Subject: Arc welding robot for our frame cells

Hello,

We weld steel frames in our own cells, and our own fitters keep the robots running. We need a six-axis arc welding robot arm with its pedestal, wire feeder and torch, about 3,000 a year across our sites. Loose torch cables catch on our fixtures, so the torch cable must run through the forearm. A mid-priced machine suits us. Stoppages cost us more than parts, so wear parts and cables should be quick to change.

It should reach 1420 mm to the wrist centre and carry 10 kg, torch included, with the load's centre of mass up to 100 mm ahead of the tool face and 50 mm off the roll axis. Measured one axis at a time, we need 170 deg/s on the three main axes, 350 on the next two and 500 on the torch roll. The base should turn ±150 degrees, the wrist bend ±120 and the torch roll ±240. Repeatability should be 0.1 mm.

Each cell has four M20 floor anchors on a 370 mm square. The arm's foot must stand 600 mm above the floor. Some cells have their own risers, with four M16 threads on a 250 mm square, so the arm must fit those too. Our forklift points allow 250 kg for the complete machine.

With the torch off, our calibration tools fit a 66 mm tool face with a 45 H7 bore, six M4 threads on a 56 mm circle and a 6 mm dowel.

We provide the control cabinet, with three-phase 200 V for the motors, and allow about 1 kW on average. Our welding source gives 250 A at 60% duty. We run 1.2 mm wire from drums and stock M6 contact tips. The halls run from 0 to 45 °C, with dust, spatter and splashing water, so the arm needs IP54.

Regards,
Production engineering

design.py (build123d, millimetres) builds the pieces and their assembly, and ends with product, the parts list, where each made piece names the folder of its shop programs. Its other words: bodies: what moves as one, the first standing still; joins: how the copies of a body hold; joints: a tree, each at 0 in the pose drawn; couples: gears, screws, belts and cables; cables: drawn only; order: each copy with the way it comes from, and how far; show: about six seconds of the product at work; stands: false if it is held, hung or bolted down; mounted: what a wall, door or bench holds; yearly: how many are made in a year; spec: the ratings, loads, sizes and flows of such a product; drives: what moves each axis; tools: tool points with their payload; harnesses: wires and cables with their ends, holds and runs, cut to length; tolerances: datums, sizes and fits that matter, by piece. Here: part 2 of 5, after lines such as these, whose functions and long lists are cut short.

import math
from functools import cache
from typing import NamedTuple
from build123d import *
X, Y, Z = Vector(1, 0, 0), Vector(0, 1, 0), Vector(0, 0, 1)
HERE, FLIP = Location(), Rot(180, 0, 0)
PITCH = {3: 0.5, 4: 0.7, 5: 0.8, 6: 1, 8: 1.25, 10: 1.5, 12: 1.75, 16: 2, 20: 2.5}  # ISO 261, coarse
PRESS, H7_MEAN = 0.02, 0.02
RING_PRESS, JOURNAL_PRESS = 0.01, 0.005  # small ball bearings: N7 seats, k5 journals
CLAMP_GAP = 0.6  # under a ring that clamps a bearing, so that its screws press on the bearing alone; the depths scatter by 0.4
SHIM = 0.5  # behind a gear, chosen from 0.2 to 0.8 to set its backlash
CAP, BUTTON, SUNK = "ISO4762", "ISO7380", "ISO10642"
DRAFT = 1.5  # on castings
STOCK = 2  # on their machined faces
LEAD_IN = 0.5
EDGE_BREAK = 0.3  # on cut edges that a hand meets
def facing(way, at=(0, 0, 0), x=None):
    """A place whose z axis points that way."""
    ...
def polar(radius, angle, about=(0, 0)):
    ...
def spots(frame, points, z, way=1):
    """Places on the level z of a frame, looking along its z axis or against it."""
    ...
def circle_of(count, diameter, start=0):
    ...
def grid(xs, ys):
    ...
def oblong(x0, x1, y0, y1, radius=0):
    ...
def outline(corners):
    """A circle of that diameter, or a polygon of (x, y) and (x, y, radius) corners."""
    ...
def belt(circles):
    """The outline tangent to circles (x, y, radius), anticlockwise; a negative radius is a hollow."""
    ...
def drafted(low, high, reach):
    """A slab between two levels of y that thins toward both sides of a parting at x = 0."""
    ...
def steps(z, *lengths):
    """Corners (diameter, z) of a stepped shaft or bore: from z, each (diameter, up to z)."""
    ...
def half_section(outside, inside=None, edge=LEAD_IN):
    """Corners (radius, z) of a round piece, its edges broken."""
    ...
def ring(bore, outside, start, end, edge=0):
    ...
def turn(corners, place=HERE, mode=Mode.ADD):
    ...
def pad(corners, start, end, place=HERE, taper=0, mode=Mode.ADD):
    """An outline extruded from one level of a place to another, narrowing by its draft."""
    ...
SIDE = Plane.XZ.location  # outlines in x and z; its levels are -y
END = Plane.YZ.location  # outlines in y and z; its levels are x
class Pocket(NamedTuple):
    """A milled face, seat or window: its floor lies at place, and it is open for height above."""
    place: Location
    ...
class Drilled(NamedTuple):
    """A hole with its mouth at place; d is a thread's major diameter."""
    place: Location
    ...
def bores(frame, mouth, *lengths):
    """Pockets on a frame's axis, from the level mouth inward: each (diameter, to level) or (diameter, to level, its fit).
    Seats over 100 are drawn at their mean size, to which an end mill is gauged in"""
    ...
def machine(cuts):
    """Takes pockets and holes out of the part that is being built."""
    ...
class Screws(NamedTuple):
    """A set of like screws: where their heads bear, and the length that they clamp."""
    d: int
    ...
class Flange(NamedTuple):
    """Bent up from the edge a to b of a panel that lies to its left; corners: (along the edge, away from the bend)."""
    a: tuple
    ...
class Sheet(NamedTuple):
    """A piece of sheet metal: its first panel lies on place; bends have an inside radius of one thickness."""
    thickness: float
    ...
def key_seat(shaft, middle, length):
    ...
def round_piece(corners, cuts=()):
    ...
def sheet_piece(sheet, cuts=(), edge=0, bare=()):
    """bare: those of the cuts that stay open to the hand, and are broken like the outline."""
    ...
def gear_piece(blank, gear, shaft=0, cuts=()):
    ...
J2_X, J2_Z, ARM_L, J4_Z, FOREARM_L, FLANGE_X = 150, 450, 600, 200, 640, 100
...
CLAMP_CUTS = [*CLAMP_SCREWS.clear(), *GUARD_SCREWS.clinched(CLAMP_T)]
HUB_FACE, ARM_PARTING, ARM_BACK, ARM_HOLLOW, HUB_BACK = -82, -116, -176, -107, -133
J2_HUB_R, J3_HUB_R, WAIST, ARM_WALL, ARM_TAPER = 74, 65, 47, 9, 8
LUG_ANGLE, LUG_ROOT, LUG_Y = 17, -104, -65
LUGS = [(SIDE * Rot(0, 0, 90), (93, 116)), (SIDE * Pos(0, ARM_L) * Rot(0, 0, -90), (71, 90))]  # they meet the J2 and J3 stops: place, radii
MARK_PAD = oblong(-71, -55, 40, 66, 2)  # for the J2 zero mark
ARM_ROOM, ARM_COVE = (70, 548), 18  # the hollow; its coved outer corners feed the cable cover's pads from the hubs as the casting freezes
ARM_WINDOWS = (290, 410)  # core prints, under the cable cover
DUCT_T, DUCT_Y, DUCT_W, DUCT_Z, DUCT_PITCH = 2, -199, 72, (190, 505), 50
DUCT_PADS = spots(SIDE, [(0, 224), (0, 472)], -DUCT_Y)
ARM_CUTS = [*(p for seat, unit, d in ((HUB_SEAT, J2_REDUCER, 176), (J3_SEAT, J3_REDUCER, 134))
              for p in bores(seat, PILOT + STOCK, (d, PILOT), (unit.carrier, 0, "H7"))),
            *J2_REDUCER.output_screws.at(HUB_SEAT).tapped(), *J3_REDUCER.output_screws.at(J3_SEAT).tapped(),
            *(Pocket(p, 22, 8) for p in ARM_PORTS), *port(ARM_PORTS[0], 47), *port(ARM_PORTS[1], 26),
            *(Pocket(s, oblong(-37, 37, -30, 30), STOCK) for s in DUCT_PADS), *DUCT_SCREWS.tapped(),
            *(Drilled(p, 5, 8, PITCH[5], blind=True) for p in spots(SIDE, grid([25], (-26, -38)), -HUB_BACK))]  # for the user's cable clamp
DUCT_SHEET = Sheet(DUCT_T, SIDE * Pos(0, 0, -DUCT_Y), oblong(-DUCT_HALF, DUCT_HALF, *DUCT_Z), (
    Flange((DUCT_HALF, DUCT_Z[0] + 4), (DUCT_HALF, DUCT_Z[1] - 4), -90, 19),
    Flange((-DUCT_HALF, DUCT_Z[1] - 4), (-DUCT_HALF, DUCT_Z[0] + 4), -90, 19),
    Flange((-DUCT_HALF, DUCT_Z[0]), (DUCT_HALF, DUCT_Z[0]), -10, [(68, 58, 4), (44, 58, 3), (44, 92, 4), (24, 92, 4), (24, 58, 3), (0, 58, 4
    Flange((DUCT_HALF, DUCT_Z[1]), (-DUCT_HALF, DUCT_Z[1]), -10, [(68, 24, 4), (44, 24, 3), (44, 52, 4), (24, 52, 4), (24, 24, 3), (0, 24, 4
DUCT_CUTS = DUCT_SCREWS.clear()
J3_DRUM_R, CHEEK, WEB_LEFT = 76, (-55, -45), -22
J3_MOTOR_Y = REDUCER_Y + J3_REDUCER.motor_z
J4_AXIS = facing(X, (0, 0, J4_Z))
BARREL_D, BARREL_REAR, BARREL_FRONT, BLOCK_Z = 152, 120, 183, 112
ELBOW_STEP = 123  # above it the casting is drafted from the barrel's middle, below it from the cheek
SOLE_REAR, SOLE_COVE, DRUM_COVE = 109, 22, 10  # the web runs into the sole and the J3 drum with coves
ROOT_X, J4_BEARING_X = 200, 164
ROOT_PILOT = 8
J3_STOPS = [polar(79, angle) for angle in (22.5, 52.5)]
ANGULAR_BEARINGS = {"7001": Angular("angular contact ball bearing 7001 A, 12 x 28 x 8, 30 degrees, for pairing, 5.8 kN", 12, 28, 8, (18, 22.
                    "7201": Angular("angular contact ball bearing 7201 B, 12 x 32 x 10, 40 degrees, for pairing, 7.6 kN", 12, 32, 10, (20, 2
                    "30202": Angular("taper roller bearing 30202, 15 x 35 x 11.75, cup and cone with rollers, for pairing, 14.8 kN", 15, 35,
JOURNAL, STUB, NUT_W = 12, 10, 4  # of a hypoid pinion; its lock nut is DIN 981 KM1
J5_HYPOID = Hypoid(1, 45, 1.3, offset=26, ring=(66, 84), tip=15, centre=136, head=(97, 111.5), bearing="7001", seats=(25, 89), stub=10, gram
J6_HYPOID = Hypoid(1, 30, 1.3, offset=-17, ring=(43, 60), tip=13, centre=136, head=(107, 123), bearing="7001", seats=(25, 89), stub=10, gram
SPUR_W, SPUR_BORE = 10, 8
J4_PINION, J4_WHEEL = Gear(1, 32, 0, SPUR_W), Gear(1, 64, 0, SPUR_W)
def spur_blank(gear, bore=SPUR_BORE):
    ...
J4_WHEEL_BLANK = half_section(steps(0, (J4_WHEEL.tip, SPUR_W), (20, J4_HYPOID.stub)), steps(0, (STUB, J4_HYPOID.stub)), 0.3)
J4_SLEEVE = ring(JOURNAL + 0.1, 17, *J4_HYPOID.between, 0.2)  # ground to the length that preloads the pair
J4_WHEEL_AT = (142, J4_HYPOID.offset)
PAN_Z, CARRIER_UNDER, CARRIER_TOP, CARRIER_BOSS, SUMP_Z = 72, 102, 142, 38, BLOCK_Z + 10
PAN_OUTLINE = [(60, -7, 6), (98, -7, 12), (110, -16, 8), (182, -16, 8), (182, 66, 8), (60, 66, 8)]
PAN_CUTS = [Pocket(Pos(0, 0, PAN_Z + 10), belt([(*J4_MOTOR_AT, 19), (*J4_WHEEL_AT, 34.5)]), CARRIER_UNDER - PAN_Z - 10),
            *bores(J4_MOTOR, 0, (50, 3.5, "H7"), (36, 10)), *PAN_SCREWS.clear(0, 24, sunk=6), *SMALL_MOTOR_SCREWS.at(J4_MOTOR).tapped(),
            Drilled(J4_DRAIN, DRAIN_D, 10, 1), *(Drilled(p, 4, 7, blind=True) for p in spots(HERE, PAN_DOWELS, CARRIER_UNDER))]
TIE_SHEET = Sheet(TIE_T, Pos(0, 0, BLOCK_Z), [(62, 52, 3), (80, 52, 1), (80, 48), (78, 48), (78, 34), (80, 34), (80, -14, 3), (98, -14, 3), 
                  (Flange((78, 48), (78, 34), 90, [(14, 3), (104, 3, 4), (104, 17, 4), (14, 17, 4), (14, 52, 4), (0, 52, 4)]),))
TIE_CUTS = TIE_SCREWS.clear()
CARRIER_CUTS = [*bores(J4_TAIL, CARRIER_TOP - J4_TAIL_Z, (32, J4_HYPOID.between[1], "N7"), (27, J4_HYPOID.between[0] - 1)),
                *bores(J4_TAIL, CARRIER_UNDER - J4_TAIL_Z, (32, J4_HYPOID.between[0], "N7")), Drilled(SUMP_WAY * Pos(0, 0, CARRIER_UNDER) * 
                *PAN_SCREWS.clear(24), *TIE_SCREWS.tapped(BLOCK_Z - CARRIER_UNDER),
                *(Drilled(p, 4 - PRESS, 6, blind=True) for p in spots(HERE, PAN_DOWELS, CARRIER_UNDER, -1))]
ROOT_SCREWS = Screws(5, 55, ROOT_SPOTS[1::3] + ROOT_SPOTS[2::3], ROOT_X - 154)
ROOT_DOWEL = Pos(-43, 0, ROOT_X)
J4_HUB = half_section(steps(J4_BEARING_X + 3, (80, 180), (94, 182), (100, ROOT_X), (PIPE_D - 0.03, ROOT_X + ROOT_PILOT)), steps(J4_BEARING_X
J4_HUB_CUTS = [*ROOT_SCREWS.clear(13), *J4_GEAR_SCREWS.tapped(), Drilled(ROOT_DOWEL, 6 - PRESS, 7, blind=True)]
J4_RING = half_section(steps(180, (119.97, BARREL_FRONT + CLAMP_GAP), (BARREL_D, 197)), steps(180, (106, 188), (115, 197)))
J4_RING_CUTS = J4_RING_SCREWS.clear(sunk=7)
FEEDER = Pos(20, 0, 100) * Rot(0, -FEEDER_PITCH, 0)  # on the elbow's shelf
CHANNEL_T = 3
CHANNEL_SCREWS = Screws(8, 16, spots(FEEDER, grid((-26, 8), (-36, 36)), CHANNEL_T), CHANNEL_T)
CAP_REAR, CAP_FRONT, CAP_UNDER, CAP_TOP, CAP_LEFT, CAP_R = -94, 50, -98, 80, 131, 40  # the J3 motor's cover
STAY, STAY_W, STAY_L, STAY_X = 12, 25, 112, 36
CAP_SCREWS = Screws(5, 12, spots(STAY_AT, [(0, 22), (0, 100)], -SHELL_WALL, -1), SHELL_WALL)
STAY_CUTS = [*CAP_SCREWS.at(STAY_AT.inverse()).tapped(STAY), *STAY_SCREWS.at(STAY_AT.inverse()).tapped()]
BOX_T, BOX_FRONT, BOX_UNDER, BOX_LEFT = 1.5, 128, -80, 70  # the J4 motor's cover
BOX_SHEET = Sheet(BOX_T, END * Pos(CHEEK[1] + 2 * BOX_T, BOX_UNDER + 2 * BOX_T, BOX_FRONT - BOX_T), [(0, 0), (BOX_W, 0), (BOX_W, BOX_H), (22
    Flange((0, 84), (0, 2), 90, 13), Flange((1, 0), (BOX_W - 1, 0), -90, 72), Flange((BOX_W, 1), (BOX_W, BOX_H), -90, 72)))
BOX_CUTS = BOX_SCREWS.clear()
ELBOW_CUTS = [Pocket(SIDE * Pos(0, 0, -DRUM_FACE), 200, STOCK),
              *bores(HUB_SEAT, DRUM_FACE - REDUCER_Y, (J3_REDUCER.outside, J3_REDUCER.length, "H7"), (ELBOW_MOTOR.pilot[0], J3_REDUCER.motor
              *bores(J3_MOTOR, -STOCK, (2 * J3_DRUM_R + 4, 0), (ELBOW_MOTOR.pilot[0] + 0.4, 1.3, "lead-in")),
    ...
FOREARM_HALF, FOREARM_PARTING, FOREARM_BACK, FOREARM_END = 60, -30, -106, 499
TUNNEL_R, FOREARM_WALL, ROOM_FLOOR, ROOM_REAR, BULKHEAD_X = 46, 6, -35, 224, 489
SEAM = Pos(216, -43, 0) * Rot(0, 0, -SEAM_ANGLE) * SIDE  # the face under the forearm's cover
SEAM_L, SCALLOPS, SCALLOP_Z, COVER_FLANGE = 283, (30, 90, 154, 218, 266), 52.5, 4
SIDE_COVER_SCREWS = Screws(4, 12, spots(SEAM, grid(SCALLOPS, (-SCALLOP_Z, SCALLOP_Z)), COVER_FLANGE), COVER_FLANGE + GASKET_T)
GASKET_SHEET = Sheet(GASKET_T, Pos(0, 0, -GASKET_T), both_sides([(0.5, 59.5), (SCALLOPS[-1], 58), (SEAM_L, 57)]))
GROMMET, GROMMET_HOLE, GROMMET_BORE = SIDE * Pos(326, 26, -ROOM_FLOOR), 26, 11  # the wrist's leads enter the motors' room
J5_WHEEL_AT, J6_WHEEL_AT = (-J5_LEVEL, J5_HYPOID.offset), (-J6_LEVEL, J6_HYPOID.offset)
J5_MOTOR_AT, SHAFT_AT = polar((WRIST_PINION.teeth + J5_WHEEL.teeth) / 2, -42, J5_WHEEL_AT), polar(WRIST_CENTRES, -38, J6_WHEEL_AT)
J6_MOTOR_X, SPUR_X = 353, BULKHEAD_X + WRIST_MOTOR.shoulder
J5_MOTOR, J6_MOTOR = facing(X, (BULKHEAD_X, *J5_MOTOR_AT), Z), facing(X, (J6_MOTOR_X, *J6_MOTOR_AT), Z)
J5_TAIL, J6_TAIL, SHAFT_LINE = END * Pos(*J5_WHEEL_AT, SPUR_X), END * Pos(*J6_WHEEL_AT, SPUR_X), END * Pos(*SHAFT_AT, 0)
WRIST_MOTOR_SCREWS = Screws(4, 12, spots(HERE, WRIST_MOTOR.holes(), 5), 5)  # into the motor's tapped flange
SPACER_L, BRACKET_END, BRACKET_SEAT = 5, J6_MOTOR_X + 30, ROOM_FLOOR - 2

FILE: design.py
DRIVE_SHAFT = half_section(steps(J6_MOTOR_X + 5, (SPUR_BORE + JOURNAL_PRESS, J6_MOTOR_X + 25), (10, FOREARM_END - 5), (SPUR_BORE, SPUR_X + SPUR_W - 0.2)), edge=0.3)
DRIVE_SHAFT_KEYS = [key_seat(SPUR_BORE, x + SPUR_W / 2, 8) for x in (J6_MOTOR_X + 15, SPUR_X)]
END_SCREW = Screws(3, 8, [Pos(0, 0, 1)], 1.2)  # with its washer, on a gear's face
DRIVE_SHAFT_CUTS = [*DRIVE_SHAFT_KEYS, *END_SCREW.at(Pos(0, 0, SPUR_X + SPUR_W)).tapped()]
KEEPER_AT = polar(13.5, 112, SHAFT_AT)  # a washer laps the front bearing's outer ring, and so locates the drive shaft
KEEPER, KEEPER_SCREW = END * Pos(*KEEPER_AT, FOREARM_END), Screws(3, 6, END_SCREW.seats, 1)
BRACKET_UNDER, BRACKET_BACK, WHEEL_ROOM, LID_T = -45.5, -99, 27, 4
BRACKET_OUTLINE = [(BRACKET_SEAT, BRACKET_UNDER, 3), (BRACKET_SEAT, 45, 1), (-45, 45, 1), (-45, 21.5, 11), (BRACKET_BACK, 21.5, 6), (BRACKET_BACK, BRACKET_UNDER, 9)]
BRACKET_SCREWS = Screws(5, 16, spots(SIDE, grid((J6_MOTOR_X + 7, J6_MOTOR_X + 23), [38]), 45), 8)
BRACKET_DOWELS = grid((J6_MOTOR_X + 4, BRACKET_END - 4), [30])  # ISO 2338, 4 x 12
LID_SPOTS = [(-49, -20), (-69, 10), (-92, -18)]
LID_SCREWS = Screws(4, 12, spots(END, LID_SPOTS, BRACKET_END + LID_T), LID_T, SUNK)
BRACKET_PORTS = [SIDE * Pos(J6_MOTOR_X + 15, -7, -BRACKET_BACK), facing(-Z, (J6_MOTOR_X + 23, -56.5, BRACKET_UNDER))]  # grease inlet and outlet
HATCH = BRACKET_PORTS[1] * Pos(0, 0, 13.5)  # a plug in the forearm's underside, through which the outlet is reached
END_FLOAT = 0.5  # behind the drive shaft's rear bearing, which slides in its seat
BRACKET_CUTS = [*bores(SHAFT_LINE, BRACKET_END, (WHEEL_ROOM, J6_MOTOR_X + 10, "H7"), (16, J6_MOTOR_X + 5 - END_FLOAT, "H7")),
                *bores(J6_MOTOR, 0, (50, 3.2, "H7")), *bores(J6_MOTOR, BRACKET_END - J6_MOTOR_X, (22, 3)),
                *small_port(BRACKET_PORTS[0], 22), *small_port(BRACKET_PORTS[1], 20, blind=True), *(Drilled(p, 4, 10) for p in spots(SIDE, BRACKET_DOWELS, -BRACKET_SEAT, -1)),
                *WRIST_MOTOR_SCREWS.at(J6_MOTOR).clear(sunk=25), *BRACKET_SCREWS.clear(), *LID_SCREWS.tapped()]
LID_OUTLINE = belt([*((*spot, 6.5) for spot in LID_SPOTS), (*SHAFT_AT, WHEEL_ROOM / 2 + 2)])
LID_CUTS = [*LID_SCREWS.clear(), *bores(SHAFT_LINE, BRACKET_END - PILOT, (14, BRACKET_END, "H7"), (11, BRACKET_END + LID_T + 0.5))]
CASE_LIP = 509
CASE_SCREWS_IN = Screws(5, 20, spots(END, grid([-42], (-48, -24, 48)), CASE_LIP), CASE_LIP - FOREARM_END)
CASE_SCREWS_OUT = Screws(4, 20, spots(END, grid([-95.5], (-44, 44)), BULKHEAD_X, -1), FOREARM_END - BULKHEAD_X)
DOWELS = [(-66, 48), (-58, -45)]  # ISO 2338, 4 x 12
FOREARM_CUTS = [*bores(END, ROOT_X - 5, (130, ROOT_X), (PIPE_D, ROOT_X + ROOT_PILOT + 0.5, "H7"), (PIPE_BORE, ROOM_REAR)),
                Drilled(END * ROOT_DOWEL * FLIP, 6.2, 7, blind=True),
                Pocket(END * Pos(0, 0, FOREARM_END), oblong(-120, -10, -72, 72), 5),
                Pocket(SEAM * GASKET_SHEET.place, oblong(0, SEAM_L + 0.5, -75, 75), 13),
                Pocket(GROMMET * Pos(0, 0, -FOREARM_WALL - 1), GROMMET_HOLE, FOREARM_WALL + 1), Drilled(HATCH * Pos(0, 0, 1), PLUG_D, 14, PLUG_PITCH),
                Pocket(SIDE * Pos(0, 0, -BRACKET_SEAT), oblong(BULKHEAD_X - 16, BULKHEAD_X, -47, 47, 7.5), 70),
                *(Pocket(SIDE * Pos(0, 0, 87), oblong(BULKHEAD_X - 7, BULKHEAD_X, z - 7, z + 7, 3.2), 20) for z in (-44, 44)),
                Pocket(SIDE * Pos(0, 0, -BRACKET_SEAT), oblong(J6_MOTOR_X - 12, BRACKET_END + 12, -46, 46, 7.5), 4),
                *bores(J5_MOTOR, 10, (50, 0, "H7")), *bores(SHAFT_LINE, FOREARM_END, (16, FOREARM_END - 5, "N7"), (14, FOREARM_END - 8.5), (12.5, BULKHEAD_X - 4)),
                *ROOT_SCREWS.at(END).tapped(), *SIDE_COVER_SCREWS.tapped(), *WRIST_MOTOR_SCREWS.at(J5_MOTOR).clear(sunk=5), *BRACKET_SCREWS.tapped(),
                *CASE_SCREWS_IN.tapped(12), *CASE_SCREWS_OUT.clear(), *KEEPER_SCREW.at(KEEPER).tapped(),
                *(Drilled(p, 4 - PRESS, 6, blind=True) for p in (*spots(END, DOWELS, FOREARM_END), *spots(SIDE, BRACKET_DOWELS, -BRACKET_SEAT)))]

# ---------------------------------------------------------------- wrist
J5_AXIS = SIDE * Pos(FOREARM_L, 0, 0)  # its levels are -y
CASE_R, CASE_FACE, CASE_NECK, CASE_PARTING, CASE_SEAT, CASE_BORE = 56, 55, 68, 88, 104, 86
J5_BEARING_AT = 57
J5_RING_SCREWS = Screws(4, 12, spots(HERE, circle_of(8, 90, 22.5), 49, -1), CASE_FACE - 49, SUNK)
J5_COVER_SCREWS = Screws(3, 10, spots(HERE, circle_of(6, 94, 0), CASE_SEAT + 4), 4, SUNK)
J5_GEAR_SCREWS = Screws(4, 16, spots(HERE, circle_of(10, 42.5), 75), 8, SUNK)
CROSS_LAND = (52, 57)  # in the J5 hub, between the bevel shaft's taper roller bearings
CROSS_SEATS = (CROSS_LAND[0] - ANGULAR_BEARINGS["30202"].width, CROSS_LAND[1] + ANGULAR_BEARINGS["30202"].width)
CROSS_SLEEVE = ring(15.1, 20, CROSS_LAND[0] - 0.75, CROSS_LAND[1] + 0.75, 0.2)  # ground to the length that preloads the pair
DISC_FACE, DISC_INNER, SIDE_DISC = 42, 24, 106
J5_HUB_SCREWS = Screws(4, 12, spots(HERE, circle_of(8, 95)[1:], 47), 47 - DISC_FACE, SUNK)
J5_RING = half_section(steps(49, (2 * CASE_R - 2, CASE_FACE - CLAMP_GAP), (79.97, J5_BEARING_AT)), steps(49, (78, 54), (72, J5_BEARING_AT)))
J5_RING_CUTS = J5_RING_SCREWS.clear()
J5_COVER = half_section(steps(CASE_SEAT - 3, (CASE_BORE - 0.1, CASE_SEAT), (103, CASE_SEAT + 4)))
J5_COVER_CUTS = J5_COVER_SCREWS.clear()
J5_HUB = half_section(steps(40, (CASE_BORE - 0.03, DISC_FACE), (SIDE_DISC, 47), (70, 56), (61, J5_BEARING_AT), (50, 67)),
                      steps(40, (35 - PRESS, CROSS_LAND[0]), (29, CROSS_LAND[1]), (35 - PRESS, 67)))
J5_HUB_CUTS = [*J5_HUB_SCREWS.clear(), *J5_GEAR_SCREWS.tapped()]
# Grease enters at the ring gears, passes between the pinions and leaves at the spur gears
CASE_PORT, CASE_DRAIN = Pos(FOREARM_L, -CASE_PARTING, CASE_R - 1), Pos(SPUR_X + 10, -76, CASE_R)
# Each pinion slides in with its preloaded bearings, and a threaded ring clamps their outer rings
SPUR_ROOM, PINION_THREAD = 16, 30
INNER_SLEEVE, OUTER_SLEEVE = ring(JOURNAL + 0.1, 16, *J5_HYPOID.between, 0.2), ring(24, 27.8, *J5_HYPOID.between, 0.2)  # ground to one length
PINION_RING = half_section(steps(SPUR_ROOM + 0.5, (PINION_THREAD, SPUR_ROOM + 5.5), (27.6, J5_HYPOID.seats[0])), steps(SPUR_ROOM + 0.5, (23.4, J5_HYPOID.seats[0])), 0.3)
PINION_RING_CUTS = [Pocket(Pos(0, 0, SPUR_ROOM + 2) * FLIP, oblong(-19, 19, -2, 2), 1.5)]  # for the key


def pinion_bore(tail, pair, end):
    return [*bores(tail, SPUR_ROOM, (28, pair.seats[1], "H7"), (23, end)), Drilled(tail * Pos(0, 0, SPUR_ROOM) * FLIP, PINION_THREAD, 6.5, 1, blind=True)]


GEAR_CASE_CUTS = [Pocket(facing(-X, (FOREARM_END, 0, 0)), oblong(-120, -15, -72, 72), 5),
                  Pocket(facing(-X, (SPUR_X + SPUR_ROOM, 0, 0)), belt([(y, -z, r) for (y, z), r in ((J5_WHEEL_AT, 16.6), (J5_MOTOR_AT, 11.5), (SHAFT_AT, 11), (J6_WHEEL_AT, 15.3))]), 21),
                  *pinion_bore(J5_TAIL, J5_HYPOID, 112), *pinion_bore(J6_TAIL, J6_HYPOID, 104), Drilled(facing(-X, (SPUR_X + SPUR_ROOM, -84, 4.5)), 8, 79),
                  *bores(J5_AXIS, CASE_FACE - STOCK, (2 * CASE_R + 6, CASE_FACE), (80, 70, "H7"), (74, 73)),
                  *bores(J5_AXIS, -FOREARM_BACK, (104, CASE_SEAT), (CASE_BORE, 73, "H7")),
                  Pocket(facing(Y, (0, -50, 0)), oblong(CASE_LIP, CASE_LIP + 30, -75, 75), 25),
                  Pocket(CASE_PORT, 16, 5), Drilled(CASE_PORT, PLUG_D, 14, PLUG_PITCH), *drain(CASE_DRAIN, 22),
                  *J5_RING_SCREWS.at(J5_AXIS).tapped(), *J5_COVER_SCREWS.at(J5_AXIS).tapped(), *CASE_SCREWS_IN.clear(), *CASE_SCREWS_OUT.tapped(),
                  *(Drilled(p, 4, 7, blind=True) for p in spots(END, DOWELS, FOREARM_END, -1))]
NOSE_D, NOSE_REAR, NOSE_FLOOR, NOSE_FRONT, J6_BEARING_X = 96, 26, 32, 65, 50
J6_RING_SCREWS = Screws(3, 12, spots(HERE, circle_of(8, 88, 22.5), NOSE_FRONT + 6), 6)
WRIST_PORTS = [facing(Y, (41, NOSE_D / 2 - 0.5, 0)), SIDE * Rot(0, 0, 112.5) * facing(X, (SIDE_DISC / 2 - 0.5, 0, 34))]  # the bevel gears' grease inlet and outlet
ANVIL_WAY, END_CAP_T, DISC_FLOOR = 22, 4, 27.2  # an anvil backs the bevel shaft through it while the ring gear is pressed on; a cap then seals it
WRIST_CUTS = [*(Drilled(p * Pos(0, 0, 0.5), DRAIN_D, 11, 1) for p in WRIST_PORTS), *bores(SIDE, 50, (SIDE_DISC + 1, DISC_FACE), (CASE_BORE, DISC_FLOOR, "H7")),
              *bores(SIDE, DISC_INNER - 1, (ANVIL_WAY, DISC_FLOOR + 1, "H7")),
              *bores(END, NOSE_FRONT + 4, (NOSE_D + 6, NOSE_FRONT), (80, J6_BEARING_X, "H7"), (76, NOSE_FLOOR), (48, NOSE_REAR + 4)),
              *bores(END, NOSE_FLOOR, (52, NOSE_REAR + 2, "H7"), (47, NOSE_REAR - 3)),
              *J5_HUB_SCREWS.at(SIDE).tapped(), *J6_RING_SCREWS.at(END).tapped()]
J6_RING = half_section([*steps(63, (79.97, NOSE_FRONT + CLAMP_GAP), (NOSE_D + 1, 75)), (80, 75), (80, 94)], steps(63, (72, 89), (74, 94)))
J6_RING_CUTS = J6_RING_SCREWS.clear(sunk=4)
# Hollow tool flange: 66 outside, bore 45 H7, six M4 on 56 and a dowel of 6
TOOL_D, TOOL_BORE, TOOL_CIRCLE, PASSAGE = 66, 45, 56, 40
TOOL_SCREWS = Screws(4, 12, spots(HERE, circle_of(6, TOOL_CIRCLE), FLANGE_X + 5), 5)
TOOL_DOWEL = Pos(0, TOOL_CIRCLE / 2, FLANGE_X)
BEVEL_SEAT = 37.5
SNAP_D, SNAP_GROOVE = 46.5, 1.6  # for a snap ring SW 48
SPINDLE = half_section(steps(NOSE_REAR + 1, (45, 33), (47.9, BEVEL_SEAT - SNAP_GROOVE), (SNAP_D, BEVEL_SEAT), (48.05, J6_BEARING_X), (50, 63), (61, 64), (TOOL_D, FLANGE_X)),
                       steps(NOSE_REAR + 1, (PASSAGE, FLANGE_X - 6), (TOOL_BORE, FLANGE_X)))
SPINDLE_KEY = key_seat(48, 43.5, 10)
SPINDLE_CUTS = [SPINDLE_KEY, *TOOL_SCREWS.tapped(), Drilled(TOOL_DOWEL, 6 - PRESS, 7, blind=True)]
BEVEL_MODULE, BEVEL_FACE, BEVEL_BACKLASH, CROSS_TEETH, SPINDLE_TEETH = 3, 7, 0.01, 26, 23  # the pair is lapped, and shimmed to 0.02 of backlash
CROSS_FLATS, CROSS_HEXAGON = 13, (75, 90)  # the J6 ring gear is pressed onto a hexagon, free of play: across flats, levels
CROSS_SCREW = Screws(6, 16, [Pos(0, 0, 2)], 3)  # with its washer, on the gear's hub
CROSS_SHAFT_CUTS = [*bores(HERE, 27, (62, 33.5)), *CROSS_SCREW.at(Pos(0, 0, CROSS_HEXAGON[1])).tapped()]


def cone_point(teeth, mate, share, height):
    """(diameter, z) on a bevel gear whose apex is the origin: at a share of the cone distance, so many modules over the pitch cone."""
    angle = math.atan2(teeth, mate)
    return BEVEL_MODULE * share * (teeth + 2 * height * math.cos(angle)), BEVEL_MODULE * share * (mate / 2 - height * math.sin(angle))


BEVEL_TOE = 1 - 2 * BEVEL_FACE / (BEVEL_MODULE * math.hypot(CROSS_TEETH, SPINDLE_TEETH))


def bevel_rim(teeth, mate):
    return [cone_point(teeth, mate, *p) for p in ((BEVEL_TOE, -1.5), (BEVEL_TOE, 1), (1, 1), (1, -1.5))]


CROSS_RIM, SPINDLE_RIM = bevel_rim(CROSS_TEETH, SPINDLE_TEETH), bevel_rim(SPINDLE_TEETH, CROSS_TEETH)
CROSS_SHAFT = half_section([*CROSS_RIM[1:], *steps(38.4, (70, 39.2)), (25, 39.2), (21, CROSS_SEATS[0] - SHIM), *steps(CROSS_SEATS[0] - SHIM, (15, CROSS_HEXAGON[0] - 2.5)),
                            *steps(CROSS_HEXAGON[0] - 1.5, (14.6, CROSS_HEXAGON[1] - 1))], edge=0.3)
SPINDLE_TOE = NOSE_FLOOR + 0.6  # the gear's toe is faced off to run clear of the housing
SPINDLE_BEVEL = half_section([cone_point(SPINDLE_TEETH, CROSS_TEETH, SPINDLE_TOE / SPINDLE_RIM[2][1], 1), *SPINDLE_RIM[2:], *steps(45, (60, J6_BEARING_X))],
                             steps(SPINDLE_TOE, (54, BEVEL_SEAT), (48, J6_BEARING_X)))

# ---------------------------------------------------------------- torch, along the J6 axis
MOUNT_START, MOUNT_STEP, MOUNT_END, HOLDER_END = FLANGE_X + 10, 204, 260, 297
NECK_D, NECK_WALL, NECK_START, NECK_BEND_AT, NECK_R, NECK_ANGLE, NECK_TAIL = 18, 4.5, 214, 326, 110, 35, 36
NECK_THREAD, NECK_THREAD_L = 12, 16  # M12 x 1 for the tip holder, M18 x 1 for the nozzle
NECK_END = Pos(-NECK_R, 0, NECK_BEND_AT) * Rot(0, -NECK_ANGLE, 0) * Pos(NECK_R, 0, NECK_TAIL)
# The mount is solid: the controller tells a collision by the motors' currents
MOUNT_SCREWS = Screws(4, 10, [Rot(0, 0, a) * facing(X, (29, 0, MOUNT_START + 8)) for a in (90, 270)], 5)
MOUNT_DOWEL = Pos(*polar(28.5, 210), MOUNT_START)  # the mount goes on one way only
# A brass body in the insulating holder takes the neck: a dowel clocks it, an O-ring seals its end and a slit collar clamps it
BODY_D, BODY_START, BODY_SLIT, BODY_END, SLIT_W, CROSS_SLIT_W, HOLDER_D, HOLDER_STEP = 36, 200, 227, 249, 4, 7, 46, MOUNT_END - 6
NECK_KEY = facing(X, (NECK_D / 2 - 1.5, 0, NECK_START + 5), Z)
PINCH_SCREW = Screws(4, 16, [facing(Y, (12.2, 6.5, BODY_END - 8))], 6.5)
HOLDER_SCREW = facing(Y, (0, HOLDER_D / 2 + 6.5, NECK_START))  # in a flat-bottomed dimple
NECK_CUTS = [Pocket(NECK_KEY * Pos(0, 0, -0.2), oblong(-9, 3, -2.01, 2.01, 2), 2), Drilled(NECK_END, NECK_THREAD, NECK_THREAD_L - 2, 1, blind=True)]
BODY = half_section(steps(BODY_START, (BODY_D + 0.04, BODY_SLIT - 1), (BODY_D - 1.5, BODY_END)),
                    steps(BODY_START, (9.5, NECK_START - GLAND_DEPTH), (14.4, NECK_START), (NECK_D + 0.03, BODY_END)), 0.3)
BODY_CUTS = [Pocket(facing(X, (2, 0, BODY_SLIT), Z), oblong(0, CROSS_SLIT_W, -24, 24), BODY_D / 2), Pocket(facing(X, (7, 0, BODY_SLIT), Z), oblong(3, 26, -SLIT_W / 2, SLIT_W / 2, SLIT_W / 2), BODY_D / 2),
             Drilled(NECK_KEY * Pos(0, 0, 11), 4 - PRESS, 11, blind=True), *PINCH_SCREW.clear(sunk=12), *PINCH_SCREW.tapped(15),
             Drilled(Pos(0, 0, BODY_START) * FLIP, 12, 8.5, 1, blind=True)]
SWIVEL_START, LINER_D, LINER_BORE = 150, 4.4, 1.6
LINER_START = SWIVEL_START + 8
SLEEVE_WALL, NOZZLE_GRIP = 0.8, 14
ADAPTER = half_section(steps(FLANGE_X - 4, (TOOL_BORE - 0.03, FLANGE_X), (TOOL_D, MOUNT_START), (47.95, MOUNT_START + 16)), steps(FLANGE_X - 4, (37, MOUNT_START + 16)))
ADAPTER_CUTS = [*TOOL_SCREWS.clear(sunk=5), Drilled(TOOL_DOWEL * Pos(0, 0, 10), 6.1, 10), Drilled(MOUNT_DOWEL, 4 - PRESS, 6.5, blind=True), *MOUNT_SCREWS.tapped(6)]
MOUNT = half_section(steps(MOUNT_START, (TOOL_D, MOUNT_STEP), (72, MOUNT_END)), steps(MOUNT_START, (48, BODY_START), (HOLDER_D, HOLDER_STEP), (36.2, MOUNT_END)), 1)
PINCH_WAY, PINCH_WAY_L = PINCH_SCREW.seats[0] * Pos(0, 0, 23), 17  # the key's way to the pinch screw starts on a spot face
MOUNT_CUTS = [*MOUNT_SCREWS.clear(0, 6, sunk=4), Drilled(MOUNT_DOWEL * FLIP, 4.02, 7, blind=True),
              Pocket(PINCH_WAY, oblong(-10, 10, -7, 7, 7), 8), Pocket(PINCH_WAY * Pos(0, 0, -PINCH_WAY_L), 10, PINCH_WAY_L),
              Pocket(HOLDER_SCREW * Pos(0, 0, 2), 8, 6), Drilled(HOLDER_SCREW * Pos(0, 0, 2), 6, 9, PITCH[6])]
HOLDER = half_section([*steps(BODY_START, (HOLDER_D + 0.04, HOLDER_STEP), (36, MOUNT_END + 18)), (28, HOLDER_END)], steps(BODY_START, (BODY_D, BODY_END), (NECK_D + 0.1, HOLDER_END)))
HOLDER_CUTS = [Pocket(HOLDER_SCREW * Pos(0, 0, -8), 6.1, 2), Pocket(PINCH_SCREW.seats[0], 8, 16), Pocket(NECK_KEY * Pos(0, 0, 9), oblong(-24, 3, -2.01, 2.01, 2), 8)]
WIRE_TIP = NECK_END * Pos(0, 0, 48)

# ---------------------------------------------------------------- wire feeder, in FEEDER
CHANNEL_X, CHANNEL_HALF, CASE_Z, LIP_Y = (-304, 20), 60, 40, 73
FEEDER_X, FEEDER_Y, FEEDER_TOP, FEEDER_BROW = (-260, 65), (-95, 85), 213, (-245, 155)
TRAY_T, FEEDER_LID_T, TRAY_FRONT, WIRE_Z = 2, 1.2, 44, 97
LEFT_RISE = 34  # the lid's left side ends so much higher
CHANNEL_FLAT, CHANNEL_L = CHANNEL_HALF - 2 * CHANNEL_T, CHANNEL_X[1] - CHANNEL_X[0]
CHANNEL_LEG = CASE_Z - 4 * CHANNEL_T
CHANNEL_LIP = (Flange((0, -CHANNEL_LEG), (CHANNEL_L, -CHANNEL_LEG), -90, 20),)
CHANNEL_SHEET = Sheet(CHANNEL_T, HERE, oblong(*CHANNEL_X, -CHANNEL_FLAT, CHANNEL_FLAT), (
    Flange((CHANNEL_X[0], -CHANNEL_FLAT), (CHANNEL_X[1], -CHANNEL_FLAT), 90, CHANNEL_LEG, CHANNEL_LIP),
    Flange((CHANNEL_X[1], CHANNEL_FLAT), (CHANNEL_X[0], CHANNEL_FLAT), 90, CHANNEL_LEG, CHANNEL_LIP)))
TRAY_SCREWS = Screws(5, 8, spots(HERE, grid((-188, -10), (-LIP_Y, LIP_Y)), CASE_Z + TRAY_T), TRAY_T)
CHANNEL_HOLES = [*(Drilled(p, 6.6, CHANNEL_T) for p in spots(HERE, grid((-270, -160), (-32, 32)), CHANNEL_T)),
                 *(Drilled(p, 5, CHANNEL_T) for p in spots(HERE, grid([-290], (-LIP_Y, LIP_Y)), CASE_Z)),
                 *(Drilled(facing(Y * side, (x, side * CHANNEL_HALF, z)), 4, CHANNEL_T) for side in (-1, 1) for x, z in grid((-264, -140), (15, 25))),
                 *(Pocket(Pos(-290, y), oblong(-5, 5, -2, 2, 2), CHANNEL_T) for y in (-21, -3))]  # slots for a cable tie
CHANNEL_CUTS = [*CHANNEL_SCREWS.at(FEEDER.inverse()).clear(), *TRAY_SCREWS.clinched(CHANNEL_T), *CHANNEL_HOLES]
TRAY_X = (FEEDER_X[0] + 2 * TRAY_T, TRAY_FRONT - 2 * TRAY_T)
TRAY_Y = (FEEDER_Y[0] + FEEDER_LID_T + 2 * TRAY_T, FEEDER_Y[1] - FEEDER_LID_T - 2 * TRAY_T)
TRAY_W, TRAY_BACK = TRAY_Y[1] - TRAY_Y[0] - 2, FEEDER_BROW[1] - CASE_Z - 2 * TRAY_T
EAR, EAR_L = (86, 104), 20  # on the tray's back, for the lid's upper screws
TRAY_BACK_OUTLINE = [(TRAY_W, EAR[0]), (TRAY_W + 1, EAR[0]), (TRAY_W + 1, EAR[1]), (TRAY_W, EAR[1]), (TRAY_W, TRAY_BACK), (0, TRAY_BACK), (0, EAR[1]), (-1, EAR[1]), (-1, EAR[0]), (0, EAR[0])]
TRAY_SHEET = Sheet(TRAY_T, Pos(0, 0, CASE_Z), oblong(*TRAY_X, *TRAY_Y), (
    Flange((TRAY_X[0] + 1, TRAY_Y[0]), (TRAY_X[1] - 1, TRAY_Y[0]), 90, 16), Flange((TRAY_X[1] - 1, TRAY_Y[1]), (TRAY_X[0] + 1, TRAY_Y[1]), 90, 16 + LEFT_RISE),
    Flange((TRAY_X[1], TRAY_Y[0] + 1), (TRAY_X[1], TRAY_Y[1] - 1), 90, 166),
    Flange((TRAY_X[0], TRAY_Y[1] - 1), (TRAY_X[0], TRAY_Y[0] + 1), 90, TRAY_BACK_OUTLINE, (
        Flange((0, -TRAY_BACK), (TRAY_W, -TRAY_BACK), 15, 56), Flange((-1, -EAR[0]), (-1, -EAR[1]), 90, EAR_L), Flange((TRAY_W + 1, -EAR[1]), (TRAY_W + 1, -EAR[0]), 90, EAR_L)))))

FEEDER_LID_SCREWS = Screws(4, 6, [facing(way, (x, y, z)) for way, y, low in zip((-Y, Y), FEEDER_Y, (CASE_Z + 12, CASE_Z + 12 + LEFT_RISE))
                                  for x, z in ((-200, low), (2, low), (-245, CASE_Z + 2 * TRAY_T + sum(EAR) / 2))], FEEDER_LID_T, BUTTON)
FEEDER_SOCKET, GAS_VALVE, WIRE_INLET = (facing(-X, (FEEDER_X[0], y, z)) for y, z in ((-70, 64), (-40, 64), (0, WIRE_Z)))
GUIDE_L = 164  # the inlet's tube leads the wire to the first rolls
DRIVE_SCREWS = Screws(5, 10, spots(HERE, grid((-70, -30), (-42, 16)), CASE_Z, -1), TRAY_T)  # into its insulating foot
POWER_STUD = facing(-Z, (-52, -12, CASE_Z + TRAY_T))
TRAY_CUTS = [*TRAY_SCREWS.clear(), *DRIVE_SCREWS.clear(), *FEEDER_LID_SCREWS.clinched(TRAY_T),
             *(Drilled(p, d, TRAY_T) for p, d in ((FEEDER_SOCKET, 20.4), (GAS_VALVE, 12.4), (WIRE_INLET, 12.4), (POWER_STUD * Rot(180, 0, 0), 24),
                                                  (facing(X, (TRAY_FRONT, 0, WIRE_Z)), 44)))]
LID_Y = (FEEDER_Y[0] + 2 * FEEDER_LID_T, FEEDER_Y[1] - 2 * FEEDER_LID_T)
LID_L, LID_DROP = FEEDER_X[1] - FEEDER_BROW[0], FEEDER_TOP - CASE_Z - 2 * FEEDER_LID_T
BROW = (FEEDER_BROW[0] - FEEDER_X[0], FEEDER_TOP - FEEDER_BROW[1] - 2 * FEEDER_LID_T)
FEEDER_LID_SHEET = Sheet(FEEDER_LID_T, Pos(0, 0, FEEDER_TOP - FEEDER_LID_T), oblong(FEEDER_BROW[0], FEEDER_X[1], *LID_Y), (
    Flange((FEEDER_BROW[0], LID_Y[0]), (FEEDER_X[1], LID_Y[0]), -90, [(LID_L, LID_DROP, 2), (-BROW[0], LID_DROP, 2), (-BROW[0], BROW[1])]),
    Flange((FEEDER_X[1], LID_Y[1]), (FEEDER_BROW[0], LID_Y[1]), -90, [(LID_L + BROW[0], BROW[1]), (LID_L + BROW[0], LID_DROP - LEFT_RISE, 2), (0, LID_DROP - LEFT_RISE, 2)])))
FEEDER_LID_CUTS = FEEDER_LID_SCREWS.clear()


# ================================================================ made pieces

# ---------------------------------------------------------------- pedestal

def make_top_plate():
    return sheet_piece(TOP_SHEET, TOP_CUTS, EDGE_BREAK)


def make_floor_plate():
    return sheet_piece(FLOOR_SHEET, FLOOR_CUTS, EDGE_BREAK, FLOOR_CUTS)


def make_rib():
    return sheet_piece(RIB_SHEET, edge=EDGE_BREAK)


def make_column():
    with BuildPart() as column:
        with BuildSketch():
            RectangleRounded(COLUMN, COLUMN, COLUMN_R)
            RectangleRounded(COLUMN - 2 * COLUMN_WALL, COLUMN - 2 * COLUMN_WALL, COLUMN_R - COLUMN_WALL, mode=Mode.SUBTRACT)
        extrude(amount=COLUMN_L)
    return column.part


# ---------------------------------------------------------------- base

def base_section(z, wall=0):
    """Round in front, square behind, where the wall is thicker for the connector plate's screws."""
    down = 1 - z / DECK_Z
    radius, rear = BASE_TOP_R + (BASE_FOOT_R - BASE_TOP_R) * down - wall, BASE_REAR - 1 - 4 * down + 1.8 * wall
    side, corner = BASE_REAR_W / 2 - 2 + 4 * down - wall, 12
    ears = belt([(0, 0, radius), (rear + corner, side - corner, corner), (rear + corner, corner - side, corner)])
    return Pos(0, 0, z) * ears


@cache
def base_outside():
    levels = (-STOCK, DECK_Z + STOCK)
    with BuildPart() as base:
        pad(oblong(*[-FOOT / 2, FOOT / 2] * 2, 8), -STOCK, FOOT_T, taper=DRAFT)
        fillet(base.faces().sort_by(Axis.Z)[-1].edges(), FOOT_EDGE)
        loft([base_section(z) for z in levels])
        loft([Pos(0, 0, z) * outline(oblong(90, FOOT / 2 - back, -half, half, 16)) for z, back, half in zip(levels, (-1.5, 3), (34, 24))])  # the stop's rib
        pad(oblong(BASE_LUG_X - STOCK, FOOT / 2 - 4, -BASE_LUG_W / 2 - STOCK, BASE_LUG_W / 2 + STOCK, 3), DECK_Z, DECK_Z + BASE_LUG_H, taper=DRAFT)
    return base.part


@cache
def base_core():
    with BuildPart() as core:
        loft([base_section(z, BASE_WALL) for z in (-60, DECK_Z - DECK_T)])
    return core.part


def make_base():
    with BuildPart() as base:
        add(base_outside())
        add(base_core(), mode=Mode.SUBTRACT)
        machine(BASE_CUTS)
    return base.part


def make_connector_plate():
    return sheet_piece(PANEL_SHEET, PANEL_CUTS)


def make_base_cable_bracket():
    return sheet_piece(ANGLE_SHEET, ANGLE_CUTS)


def make_j1_cable_pipe():
    return round_piece(J1_PIPE)


def make_j1_stop_pin():
    return round_piece(STOP_PIN, STOP_PIN_CUTS)


def make_j1_centre_gear():
    return gear_piece(CENTRE_GEAR_BLANK, CENTRE_GEAR, cuts=CENTRE_GEAR_CUTS)


def make_j1_pinion():
    return gear_piece(J1_PINION_BLANK, J1_PINION, MAIN_MOTOR.shaft)


# ---------------------------------------------------------------- turret

@cache
def turret_outside():
    rim, under, face, back = DISC_D / 2, TURRET_Z - 5, STOCK - DRUM_FACE, -J2_MOTOR_Y - STOCK
    facet = [polar(side * FACET_W / 2, FACET_ANGLE + 90, polar(rim + 7, FACET_ANGLE)) for side in (-1, 1)]
    with BuildPart() as turret:
        turn([(0, under - 1), (rim - 14, under - 1), (rim, under + 18, 4), (rim, DISC_TOP - 4, 4), (rim - 6, DISC_TOP + 3), (0, DISC_TOP + 3)])
        pad([*facet, (-60, -100), (-60, -1), (-142, -1)], under - 0.5, DISC_TOP - 2, taper=7)  # the zero mark's pad
        for side in (-1, 1):
            pad([(HEEL_BLOCK[0], under + 19, 3), (12 - rim, under + 4), (-110, under + 4), (-110, DISC_TOP), (HEEL_BLOCK[0], DISC_TOP, 3)], 0, side * HEEL_BLOCK[1], SIDE, DRAFT)
        pad(drafted(under, DISC_TOP + 2, 200), -200, 200, END, mode=Mode.INTERSECT)
        with BuildPart():  # the J1 motor's pad
            pad([(-102, -50, 10), (50, -56, 10), (58, 0), (55.5, 120, 20), (22, 181, 14), (-102, 149, 14), (-106, 0)], under, PAD_Z + 10)
            pad(drafted(GEAR_ROOM_Z - 1, PAD_Z + 5, 200), -200, 200, END, mode=Mode.INTERSECT)
        web = belt([(J2_X, J2_Z, DRUM_R - 3), (70, 440, 10), (30, 385, -28), (30, 322, 8), (128, 312, 12)])
        pad(web, 0, -WEB_FACE, SIDE, DRAFT)
        pad(web, 0, -WEB_BACK, SIDE, DRAFT)
        for y, side, front in ((WEB_FACE, -1, 124), (WEB_BACK, 1, 138)):  # coves at the web's root
            toe, floor = y + side * (WEB_COVE + 3), DISC_TOP
            pad([(y - side * 0.3, floor + WEB_COVE + 3), (y + side * 0.3, floor + 2, WEB_COVE), (toe, floor), (toe, floor - 3), (y - side * 0.3, floor - 3)], 48, front, END)
        for end in (face, back):
            pad(2 * DRUM_R + 2, 0, end, SIDE * Pos(J2_X, J2_Z), DRAFT)
        pad(belt([(*J2_STOPS[0], 20), (85, 412, 22)]), 0, face, SIDE, DRAFT)
        pad(belt([(*J2_STOPS[1], 21), (135, 372, 24), *STOP_FOOT]), 0, face, SIDE, DRAFT)
    return turret.part


@cache
def turret_core():
    """The gear room and the ribbed hollows round it, on one print below."""
    under, room, rim = TURRET_Z - STOCK, GEAR_ROOM_D / 2 - STOCK, DISC_D / 2
    with BuildPart() as core:
        turn([(SKIRT_FROM, under), (rim - 19, under), (rim - DISC_WALL, under + 18, 6), (rim - DISC_WALL, DISC_TOP - DISC_WALL, 6), (SKIRT_FROM + 1, DISC_TOP - DISC_WALL, 6)])
        for angle in range(0, 360, 45):
            pad(belt([(102, 0, 11), (rim, 0, 5)]), under, DISC_TOP, Rot(0, 0, J1_MOTOR_ANGLE + 22.5 + angle), mode=Mode.SUBTRACT)
        for boss in (oblong(-rim, -90, -24, 24), oblong(-72, -47, -rim, -60), oblong(47, 72, 60, rim),
                     belt([(*J1_MOTOR_AT, 33), (*polar(rim, J1_MOTOR_ANGLE), 4)])):
            pad(boss, under, DISC_TOP, mode=Mode.SUBTRACT)
        turn([(0, under - 32), (rim - 17, under - 29), (rim - 17, under), (room, under), (room, GEAR_ROOM_Z + 8, 5), (56, GEAR_ROOM_Z + 8, 4), (55, GEAR_ROOM_Z - STOCK, 3),
              (30, GEAR_ROOM_Z - STOCK, 4), (30, PAD_Z + 34), (0, PAD_Z + 35)])
        turn([(0, TURRET_Z + 9), (23, TURRET_Z + 9, 3), (23, PAD_Z - 8, 3), (0, PAD_Z - 8)], Pos(*J1_MOTOR_AT))
        pad(STOP_PIN_D - 2 * STOCK, under - 1, STOP_PIN_Z[1] - STOCK, Pos(-J1_STOP_R, 0), 1)
        pad(oblong(-room - 9, 5 - room, -28, 28, 5), TURRET_Z + 10, DISC_TOP - DISC_WALL)
        pad([(50, GEAR_ROOM_Z), (76, GEAR_ROOM_Z), (78, DISC_TOP + 4, 5), (134, DISC_TOP + 4, 8), (160, 361, 4), (112, 366, 30), (70, 379, 8), (50, 345, 20)],
            WEB_WALL - WEB_BACK, -WEB_FACE - WEB_WALL, SIDE)  # the web is a box
        for seat in MAIN_MOTOR_SCREWS.at(J1_MOTOR).seats:
            pad(20, GEAR_ROOM_Z, PAD_Z, Pos(seat.position.X, seat.position.Y), mode=Mode.SUBTRACT)
    return core.part


@cache
def turret_pattern():
    with BuildPart() as turret:
        add(turret_outside())
        pad(J2_REDUCER.outside - 2 * STOCK, 18, J2_REDUCER.length - STOCK, J2_SEAT, 2, Mode.SUBTRACT)
        for end in (-2 * J2_MOTOR_Y, -DRUM_FACE / 2):
            pad(MAIN_MOTOR.pilot[0] - 3 * STOCK, 0, end, SIDE * Pos(J2_X, J2_Z), -2, Mode.SUBTRACT)
        for seat in J2_STOP_SCREWS.seats:  # cored for the drill
            pad(15, 4, -22, seat, 2, Mode.SUBTRACT)
    return turret.part


def make_turret():
    with BuildPart() as turret:
        add(turret_pattern())
        add(turret_core(), mode=Mode.SUBTRACT)
        machine(TURRET_CUTS)
    return turret.part


def bevel_off(normal, through, radius):
    """Cuts the heart of a rounded shell so that its skin passes through a point."""
    normal = Vector(normal).normalized()
    split(bisect_by=Plane(Vector(through) - normal * radius, z_dir=normal), keep=Keep.BOTTOM)


@cache
def turret_cover_body(wall):
    with BuildPart() as cover:
        pad(oblong(HOOD_REAR + HOOD_R, HOOD_FRONT - HOOD_R, HOOD_RIGHT + HOOD_R, HOOD_LEFT - HOOD_R), HOOD_RIM - 20, HOOD_TOP - HOOD_R, taper=SHELL_DRAFT)
        bevel_off((-0.72, 0.69, 0.02), (-120, 130, 420), HOOD_R)
        bevel_off((0.19, 0, 1), (78, 0, HOOD_TOP), HOOD_R)
        bevel_off((-0.5, 0.6, 0.7), (-100, 146, 512), HOOD_R)
        offset(amount=HOOD_R - wall)
        split(bisect_by=Plane.XY.offset(HOOD_RIM - wall), keep=Keep.TOP)
        for seat in HOOD_SCREWS.seats:  # wells for the screws
            turn([(0, -wall), (7 + wall, -wall, 0.9 + wall), (9 + wall, 40), (0, 40)], seat, Mode.SUBTRACT)
            if wall:
                well = cover.faces(Select.LAST).filter_by(GeomType.CONE)[0]
                fillet([e for e in well.edges() if e.geom_type != GeomType.LINE and e.center().Z > seat.position.Z + 1], SHELL_COVE)
    return cover.part


@cache
def turret_cover_notches():
    """Where the J2 drum and the cables pass its right wall; the mould's halves shut on their leaning sides."""
    low, high, clear = HOOD_RIM - 10, J2_Z + DRUM_R + 4, J2_MOTOR_Y + 1.5
    lean = (high - low) * math.tan(math.radians(NOTCH_DRAFT))
    with BuildPart() as notches:
        pad(belt([(J2_X, J2_Z, DRUM_R + 2.5), (J2_X - 14, HOOD_RIM - 60, DRUM_R + 38)]), -30, 30, SIDE)
        pad([(-93, low), (41, low), (32, 490, 8), (-84, 490, 8)], -30, 30, SIDE)
        pad([(HOOD_RIGHT - lean, low), (clear + lean, low), (clear, high), (HOOD_RIGHT, high)], HOOD_REAR, HOOD_FRONT + 30, END, mode=Mode.INTERSECT)
    return notches.part


@cache
def turret_cover_moulding():
    with BuildPart() as cover:
        add(turret_cover_body(0))
        add(turret_cover_body(SHELL_WALL), mode=Mode.SUBTRACT)
        add(turret_cover_notches(), mode=Mode.SUBTRACT)
        machine(HOOD_SCREWS.clear())
    return cover.part


def make_turret_cover():
    with BuildPart() as cover:
        add(turret_cover_moulding())
        machine(HOOD_REAR_SCREW.clear(-1, SHELL_WALL + 1))
    return cover.part


def make_cover_angle():
    return sheet_piece(HEEL_SHEET, HEEL_CUTS)


def make_cable_guard():
    return sheet_piece(GUARD_SHEET, GUARD_CUTS)


def make_turret_cable_bracket():
    return sheet_piece(CLAMP_SHEET, CLAMP_CUTS)


# ---------------------------------------------------------------- lower arm

def arm_plan(wall=0):
    """Two hubs and the waist between them."""
    blends = ((240, 500), (445, 300))
    right = [(WAIST + r, z, -r - wall) for z, r in blends]
    return belt([(0, 0, J2_HUB_R - wall), *right, (0, ARM_L, J3_HUB_R - wall), *((-x, z, r) for x, z, r in right[::-1])])


@cache
def arm_outside():
    with BuildPart() as arm:
        pad(arm_plan(), -ARM_PARTING, 10 - ARM_BACK, SIDE, ARM_TAPER)
        pad([(0, -100), (0, 700), (HUB_BACK, 700), (HUB_BACK, 592, 40), (ARM_BACK, 520, 60), (ARM_BACK, 188, 150), (HUB_BACK, 22, 120), (HUB_BACK, -100)],
            -100, 100, END, mode=Mode.INTERSECT)
        fillet([e for e in arm.edges() if e.bounding_box().max.Y < ARM_PARTING - 1 and e.bounding_box().size.Z > 0.01], 12)
        with BuildPart() as inner:
            pad(arm_plan(), -ARM_PARTING, 70, SIDE, DRAFT)
            pad([(-130, -100), (HUB_FACE - 1, -100), (HUB_FACE - 1, 98, 40), (ARM_HOLLOW, 160, 100), (ARM_HOLLOW, 478, 50), (HUB_FACE - 1, 522, 30),
                 (HUB_FACE - 1, 700), (-130, 700)], -100, 100, END, mode=Mode.INTERSECT)
            fillet([e for e in inner.edges() if e.bounding_box().min.Y > ARM_PARTING + 1 and e.bounding_box().size.Z > 0.01], 4)
        for seat, radius, unit in ((HUB_SEAT, J2_HUB_R, J2_REDUCER), (J3_SEAT, J3_HUB_R, J3_REDUCER)):
            pad(2 * radius - 12, 0, PILOT + STOCK, seat, DRAFT)
            turn([(0, -24), (unit.carrier / 4 - 3, -24, 6), (unit.carrier / 4 - 1, 6), (0, 6)], seat, Mode.SUBTRACT)  # grease room
        pad(belt([(-20, 0, 7), (-38, 0, 6.5)]), 6, -8, HUB_SEAT, 3, Mode.SUBTRACT)  # leads the J2 inlet to its grease room
        for place, radii in LUGS:
            pad([(*polar(r, side * LUG_ANGLE), 4) for r, side in zip(radii + radii[::-1], (-1, -1, 1, 1))], -LUG_ROOT, -LUG_Y, place, DRAFT)
        for end in (5 - HUB_FACE, -HUB_BACK):
            pad(MARK_PAD, -ARM_PARTING, end, SIDE, DRAFT)
        for seat in DUCT_PADS:
            for x in (-DUCT_PITCH / 2, DUCT_PITCH / 2):
                pad(oblong(x - 8.5, x + 8.5, -26, 26, 7), -28, STOCK, seat, 2)
    return arm.part


@cache
def arm_core():
    with BuildPart() as core:
        pad(arm_plan(ARM_WALL - 1), -ARM_HOLLOW - 5, 10 - ARM_BACK, SIDE, ARM_TAPER - 1)
        inner, outer, (low, high) = ARM_HOLLOW - ARM_WALL, ARM_BACK + ARM_WALL, ARM_ROOM
        pad([(0, low), (0, high), (-148, high), (outer, 516, 50), (outer, 190, 140), (-136, low)], -100, 100, END, mode=Mode.INTERSECT)
        fillet([e for e in core.edges() if e.bounding_box().max.Y < inner and e.bounding_box().size.Z > 0.01], ARM_COVE)
        pad([(-103, low, 6), (-103, 115, 40), (inner, 165, 60), (inner, 486, 30), (-103, 515, 12), (-103, high, 6), (ARM_BACK, high), (ARM_BACK, low)],
            -100, 100, END, mode=Mode.INTERSECT)
        for z in ARM_WINDOWS:
            pad(oblong(-17, 17, z - 36, z + 36, 16), -outer - 6, 45 - ARM_BACK, SIDE, DRAFT)
    return core.part


def make_lower_arm():
    with BuildPart() as arm:
        add(arm_outside())
        add(arm_core(), mode=Mode.SUBTRACT)
        machine(ARM_CUTS)
    return arm.part


def make_arm_cable_cover():
    return sheet_piece(DUCT_SHEET, DUCT_CUTS, EDGE_BREAK)


# ---------------------------------------------------------------- elbow

def web_cove(radius):
    """Between the web's left face and a wall on it: corners (away from the wall, y)."""
    toe = radius + 1
    return [(-3, WEB_LEFT - 1), (toe, WEB_LEFT - 1), (toe, WEB_LEFT), (-1, WEB_LEFT, radius), (-1, WEB_LEFT + toe), (-3, WEB_LEFT + toe)]


@cache
def elbow_outside():
    right, left = -CHEEK[0], -CHEEK[1]
    with BuildPart() as elbow:
        pad(belt([(CAP_REAR + CAP_R, CAP_UNDER + CAP_R, CAP_R), (48, CAP_UNDER + 6, 6), (138, BOX_UNDER + 4, 8), (138, 60, 8), (0, 0, CAP_TOP + 2)]), left, right, SIDE, 8)  # cheek
        web = [(20, 20), (72, -12), (76, 14, 20), (140, 14, 30), (BARREL_FRONT, 90, 30), (BARREL_FRONT, ELBOW_STEP + 3), (86, ELBOW_STEP + 3), (76, 96, 20), (-15, 96, 4), (-20, 60)]
        shelf, sole = oblong(-17, 39, 84, 104, 4), oblong(SOLE_REAR, BARREL_FRONT + 3.5, BLOCK_Z - 4, ELBOW_STEP + 3, 4)
        for shape, end in ((web, WEB_LEFT), (shelf, 54), (sole, 67)):  # the feeder stands on the shelf, the J4 drive hangs under the sole
            pad(shape, left, right - 2, SIDE, 1)
            pad(shape, left, -end, SIDE, 1)
        pad(2 * J3_DRUM_R, left, STOCK - DRUM_FACE, SIDE, DRAFT)
        for x, z in J3_STOPS:
            pad(belt([(x, z, 16), (0.9 * x, 0.9 * z, 17)]), left + 2, STOCK - DRUM_FACE, SIDE, DRAFT)
        pad(2 * J3_DRUM_R, left, -J3_MOTOR_Y - STOCK, SIDE, DRAFT)
        with BuildPart():  # the web's coves
            turn([(J3_DRUM_R + out, -y, *r) for out, y, *r in web_cove(DRUM_COVE)], SIDE)
            pad([(SOLE_REAR - out, y, *r) for out, y, *r in web_cove(SOLE_COVE)], BLOCK_Z - 3, ELBOW_STEP + 3)
            pad(web, left, 0, SIDE, 1, Mode.INTERSECT)
        split(bisect_by=Plane.XY.offset(ELBOW_STEP), keep=Keep.BOTTOM)
        with BuildPart():  # the J4 barrel on its block
            pad(BARREL_D, BARREL_REAR - 10, ROOT_X, J4_AXIS)
            pad(oblong(2 - right, 67, ELBOW_STEP, J4_Z), BARREL_REAR - 10, ROOT_X, END)
            pad(drafted(BARREL_REAR - 3.5, BARREL_FRONT + 3.5, 90), -300, 0, facing(-Z, x=Y), mode=Mode.INTERSECT)
    return elbow.part


@cache
def elbow_cores():
    with BuildPart() as cores:
        turn([(0, 79), (53, 80), (53, 220), (0, 221)], J4_AXIS)
        pad(oblong(132, 156, SUMP_Z, J4_Z, 8), -52, 42, SIDE)  # the grease sump
        pad(J3_REDUCER.outside - 2 * STOCK, J3_REDUCER.length - STOCK, -10, HUB_SEAT, 2)
    return cores.part


def make_elbow_housing():
    with BuildPart() as elbow:
        add(elbow_outside())
        add(elbow_cores(), mode=Mode.SUBTRACT)
        machine(ELBOW_CUTS)
    return elbow.part


@cache
def j3_cover_body(wall):
    with BuildPart() as cover:
        pad(oblong(CAP_REAR + CAP_R, 120, CAP_UNDER + CAP_R, CAP_TOP - CAP_R), -CHEEK[1], CAP_R - CAP_LEFT, SIDE, SHELL_DRAFT)
        bevel_off((-1, 0.09, 0.26), (-82, CHEEK[1], 22), CAP_R)
        bevel_off((0, 0.8, -1), (0, 82, CAP_UNDER + 2), CAP_R)
        bevel_off((-1, 0.7, -0.3), (-84, 74, -50), CAP_R)
        offset(amount=CAP_R - wall)
        split(bisect_by=Plane((0, CHEEK[1] - wall, 0), z_dir=Y), keep=Keep.TOP)
        split(bisect_by=Plane((CAP_FRONT - wall, CHEEK[1], 0), z_dir=(1, 0.02, 0)), keep=Keep.BOTTOM)
        fillet(cover.faces().sort_by(Axis.X)[-1].edges().sort_by(Axis.Y)[1:], SHELL_COVE + SHELL_WALL - wall)
    return cover.part


@cache
def j3_cover_notches():
    """Where the elbow's web and the J3 leads pass."""
    with BuildPart() as notches:
        pad([(-34, 100), (-22, 50), (40, -76), (70, -76), (70, 100)], 60, -24, SIDE, NOTCH_DRAFT)
        fillet(notches.faces().sort_by(Axis.Y)[-1].edges(), SHELL_COVE)
    return notches.part


def make_j3_motor_cover():
    with BuildPart() as cover:
        add(j3_cover_body(0))
        add(j3_cover_body(SHELL_WALL), mode=Mode.SUBTRACT)
        add(j3_cover_notches(), mode=Mode.SUBTRACT)
        machine(CAP_SCREWS.clear(-1, SHELL_WALL + 1))
    return cover.part


def make_cover_stay():
    with BuildPart() as stay:
        pad([(0, 0), (STAY_L, 0), (STAY_L, STAY), (STAY * math.tan(math.radians(SHELL_DRAFT)), STAY)], STAY / 2 - STAY_W, STAY / 2, END)
        machine(STAY_CUTS)
    return stay.part


def make_j4_motor_cover():
    return sheet_piece(BOX_SHEET, BOX_CUTS)


def make_elbow_cable_bracket():
    return sheet_piece(TIE_SHEET, TIE_CUTS)


def make_j4_gear_pan():
    with BuildPart() as pan:
        pad(PAN_OUTLINE, PAN_Z, CARRIER_UNDER)
        machine(PAN_CUTS)
    return pan.part

def make_j4_pinion_carrier():
    with BuildPart() as carrier:
        pad(PAN_OUTLINE, CARRIER_UNDER, BLOCK_Z)
        pad(CARRIER_BOSS - 0.03, BLOCK_Z, CARRIER_TOP, Pos(*J4_WHEEL_AT))
        chamfer(carrier.faces().sort_by(Axis.Z)[-1].edges(), LEAD_IN)
        machine(CARRIER_CUTS)
    return carrier.part


def make_j4_pinion():
    return gear_piece(spur_blank(J4_PINION), J4_PINION, SPUR_BORE)


def make_j4_wheel():
    return gear_piece(J4_WHEEL_BLANK, J4_WHEEL, STUB)


def make_j4_bearing_sleeve():
    return round_piece(J4_SLEEVE)


def make_j4_hub():
    return round_piece(J4_HUB, J4_HUB_CUTS)


def make_j4_bearing_ring():
    return round_piece(J4_RING, J4_RING_CUTS)
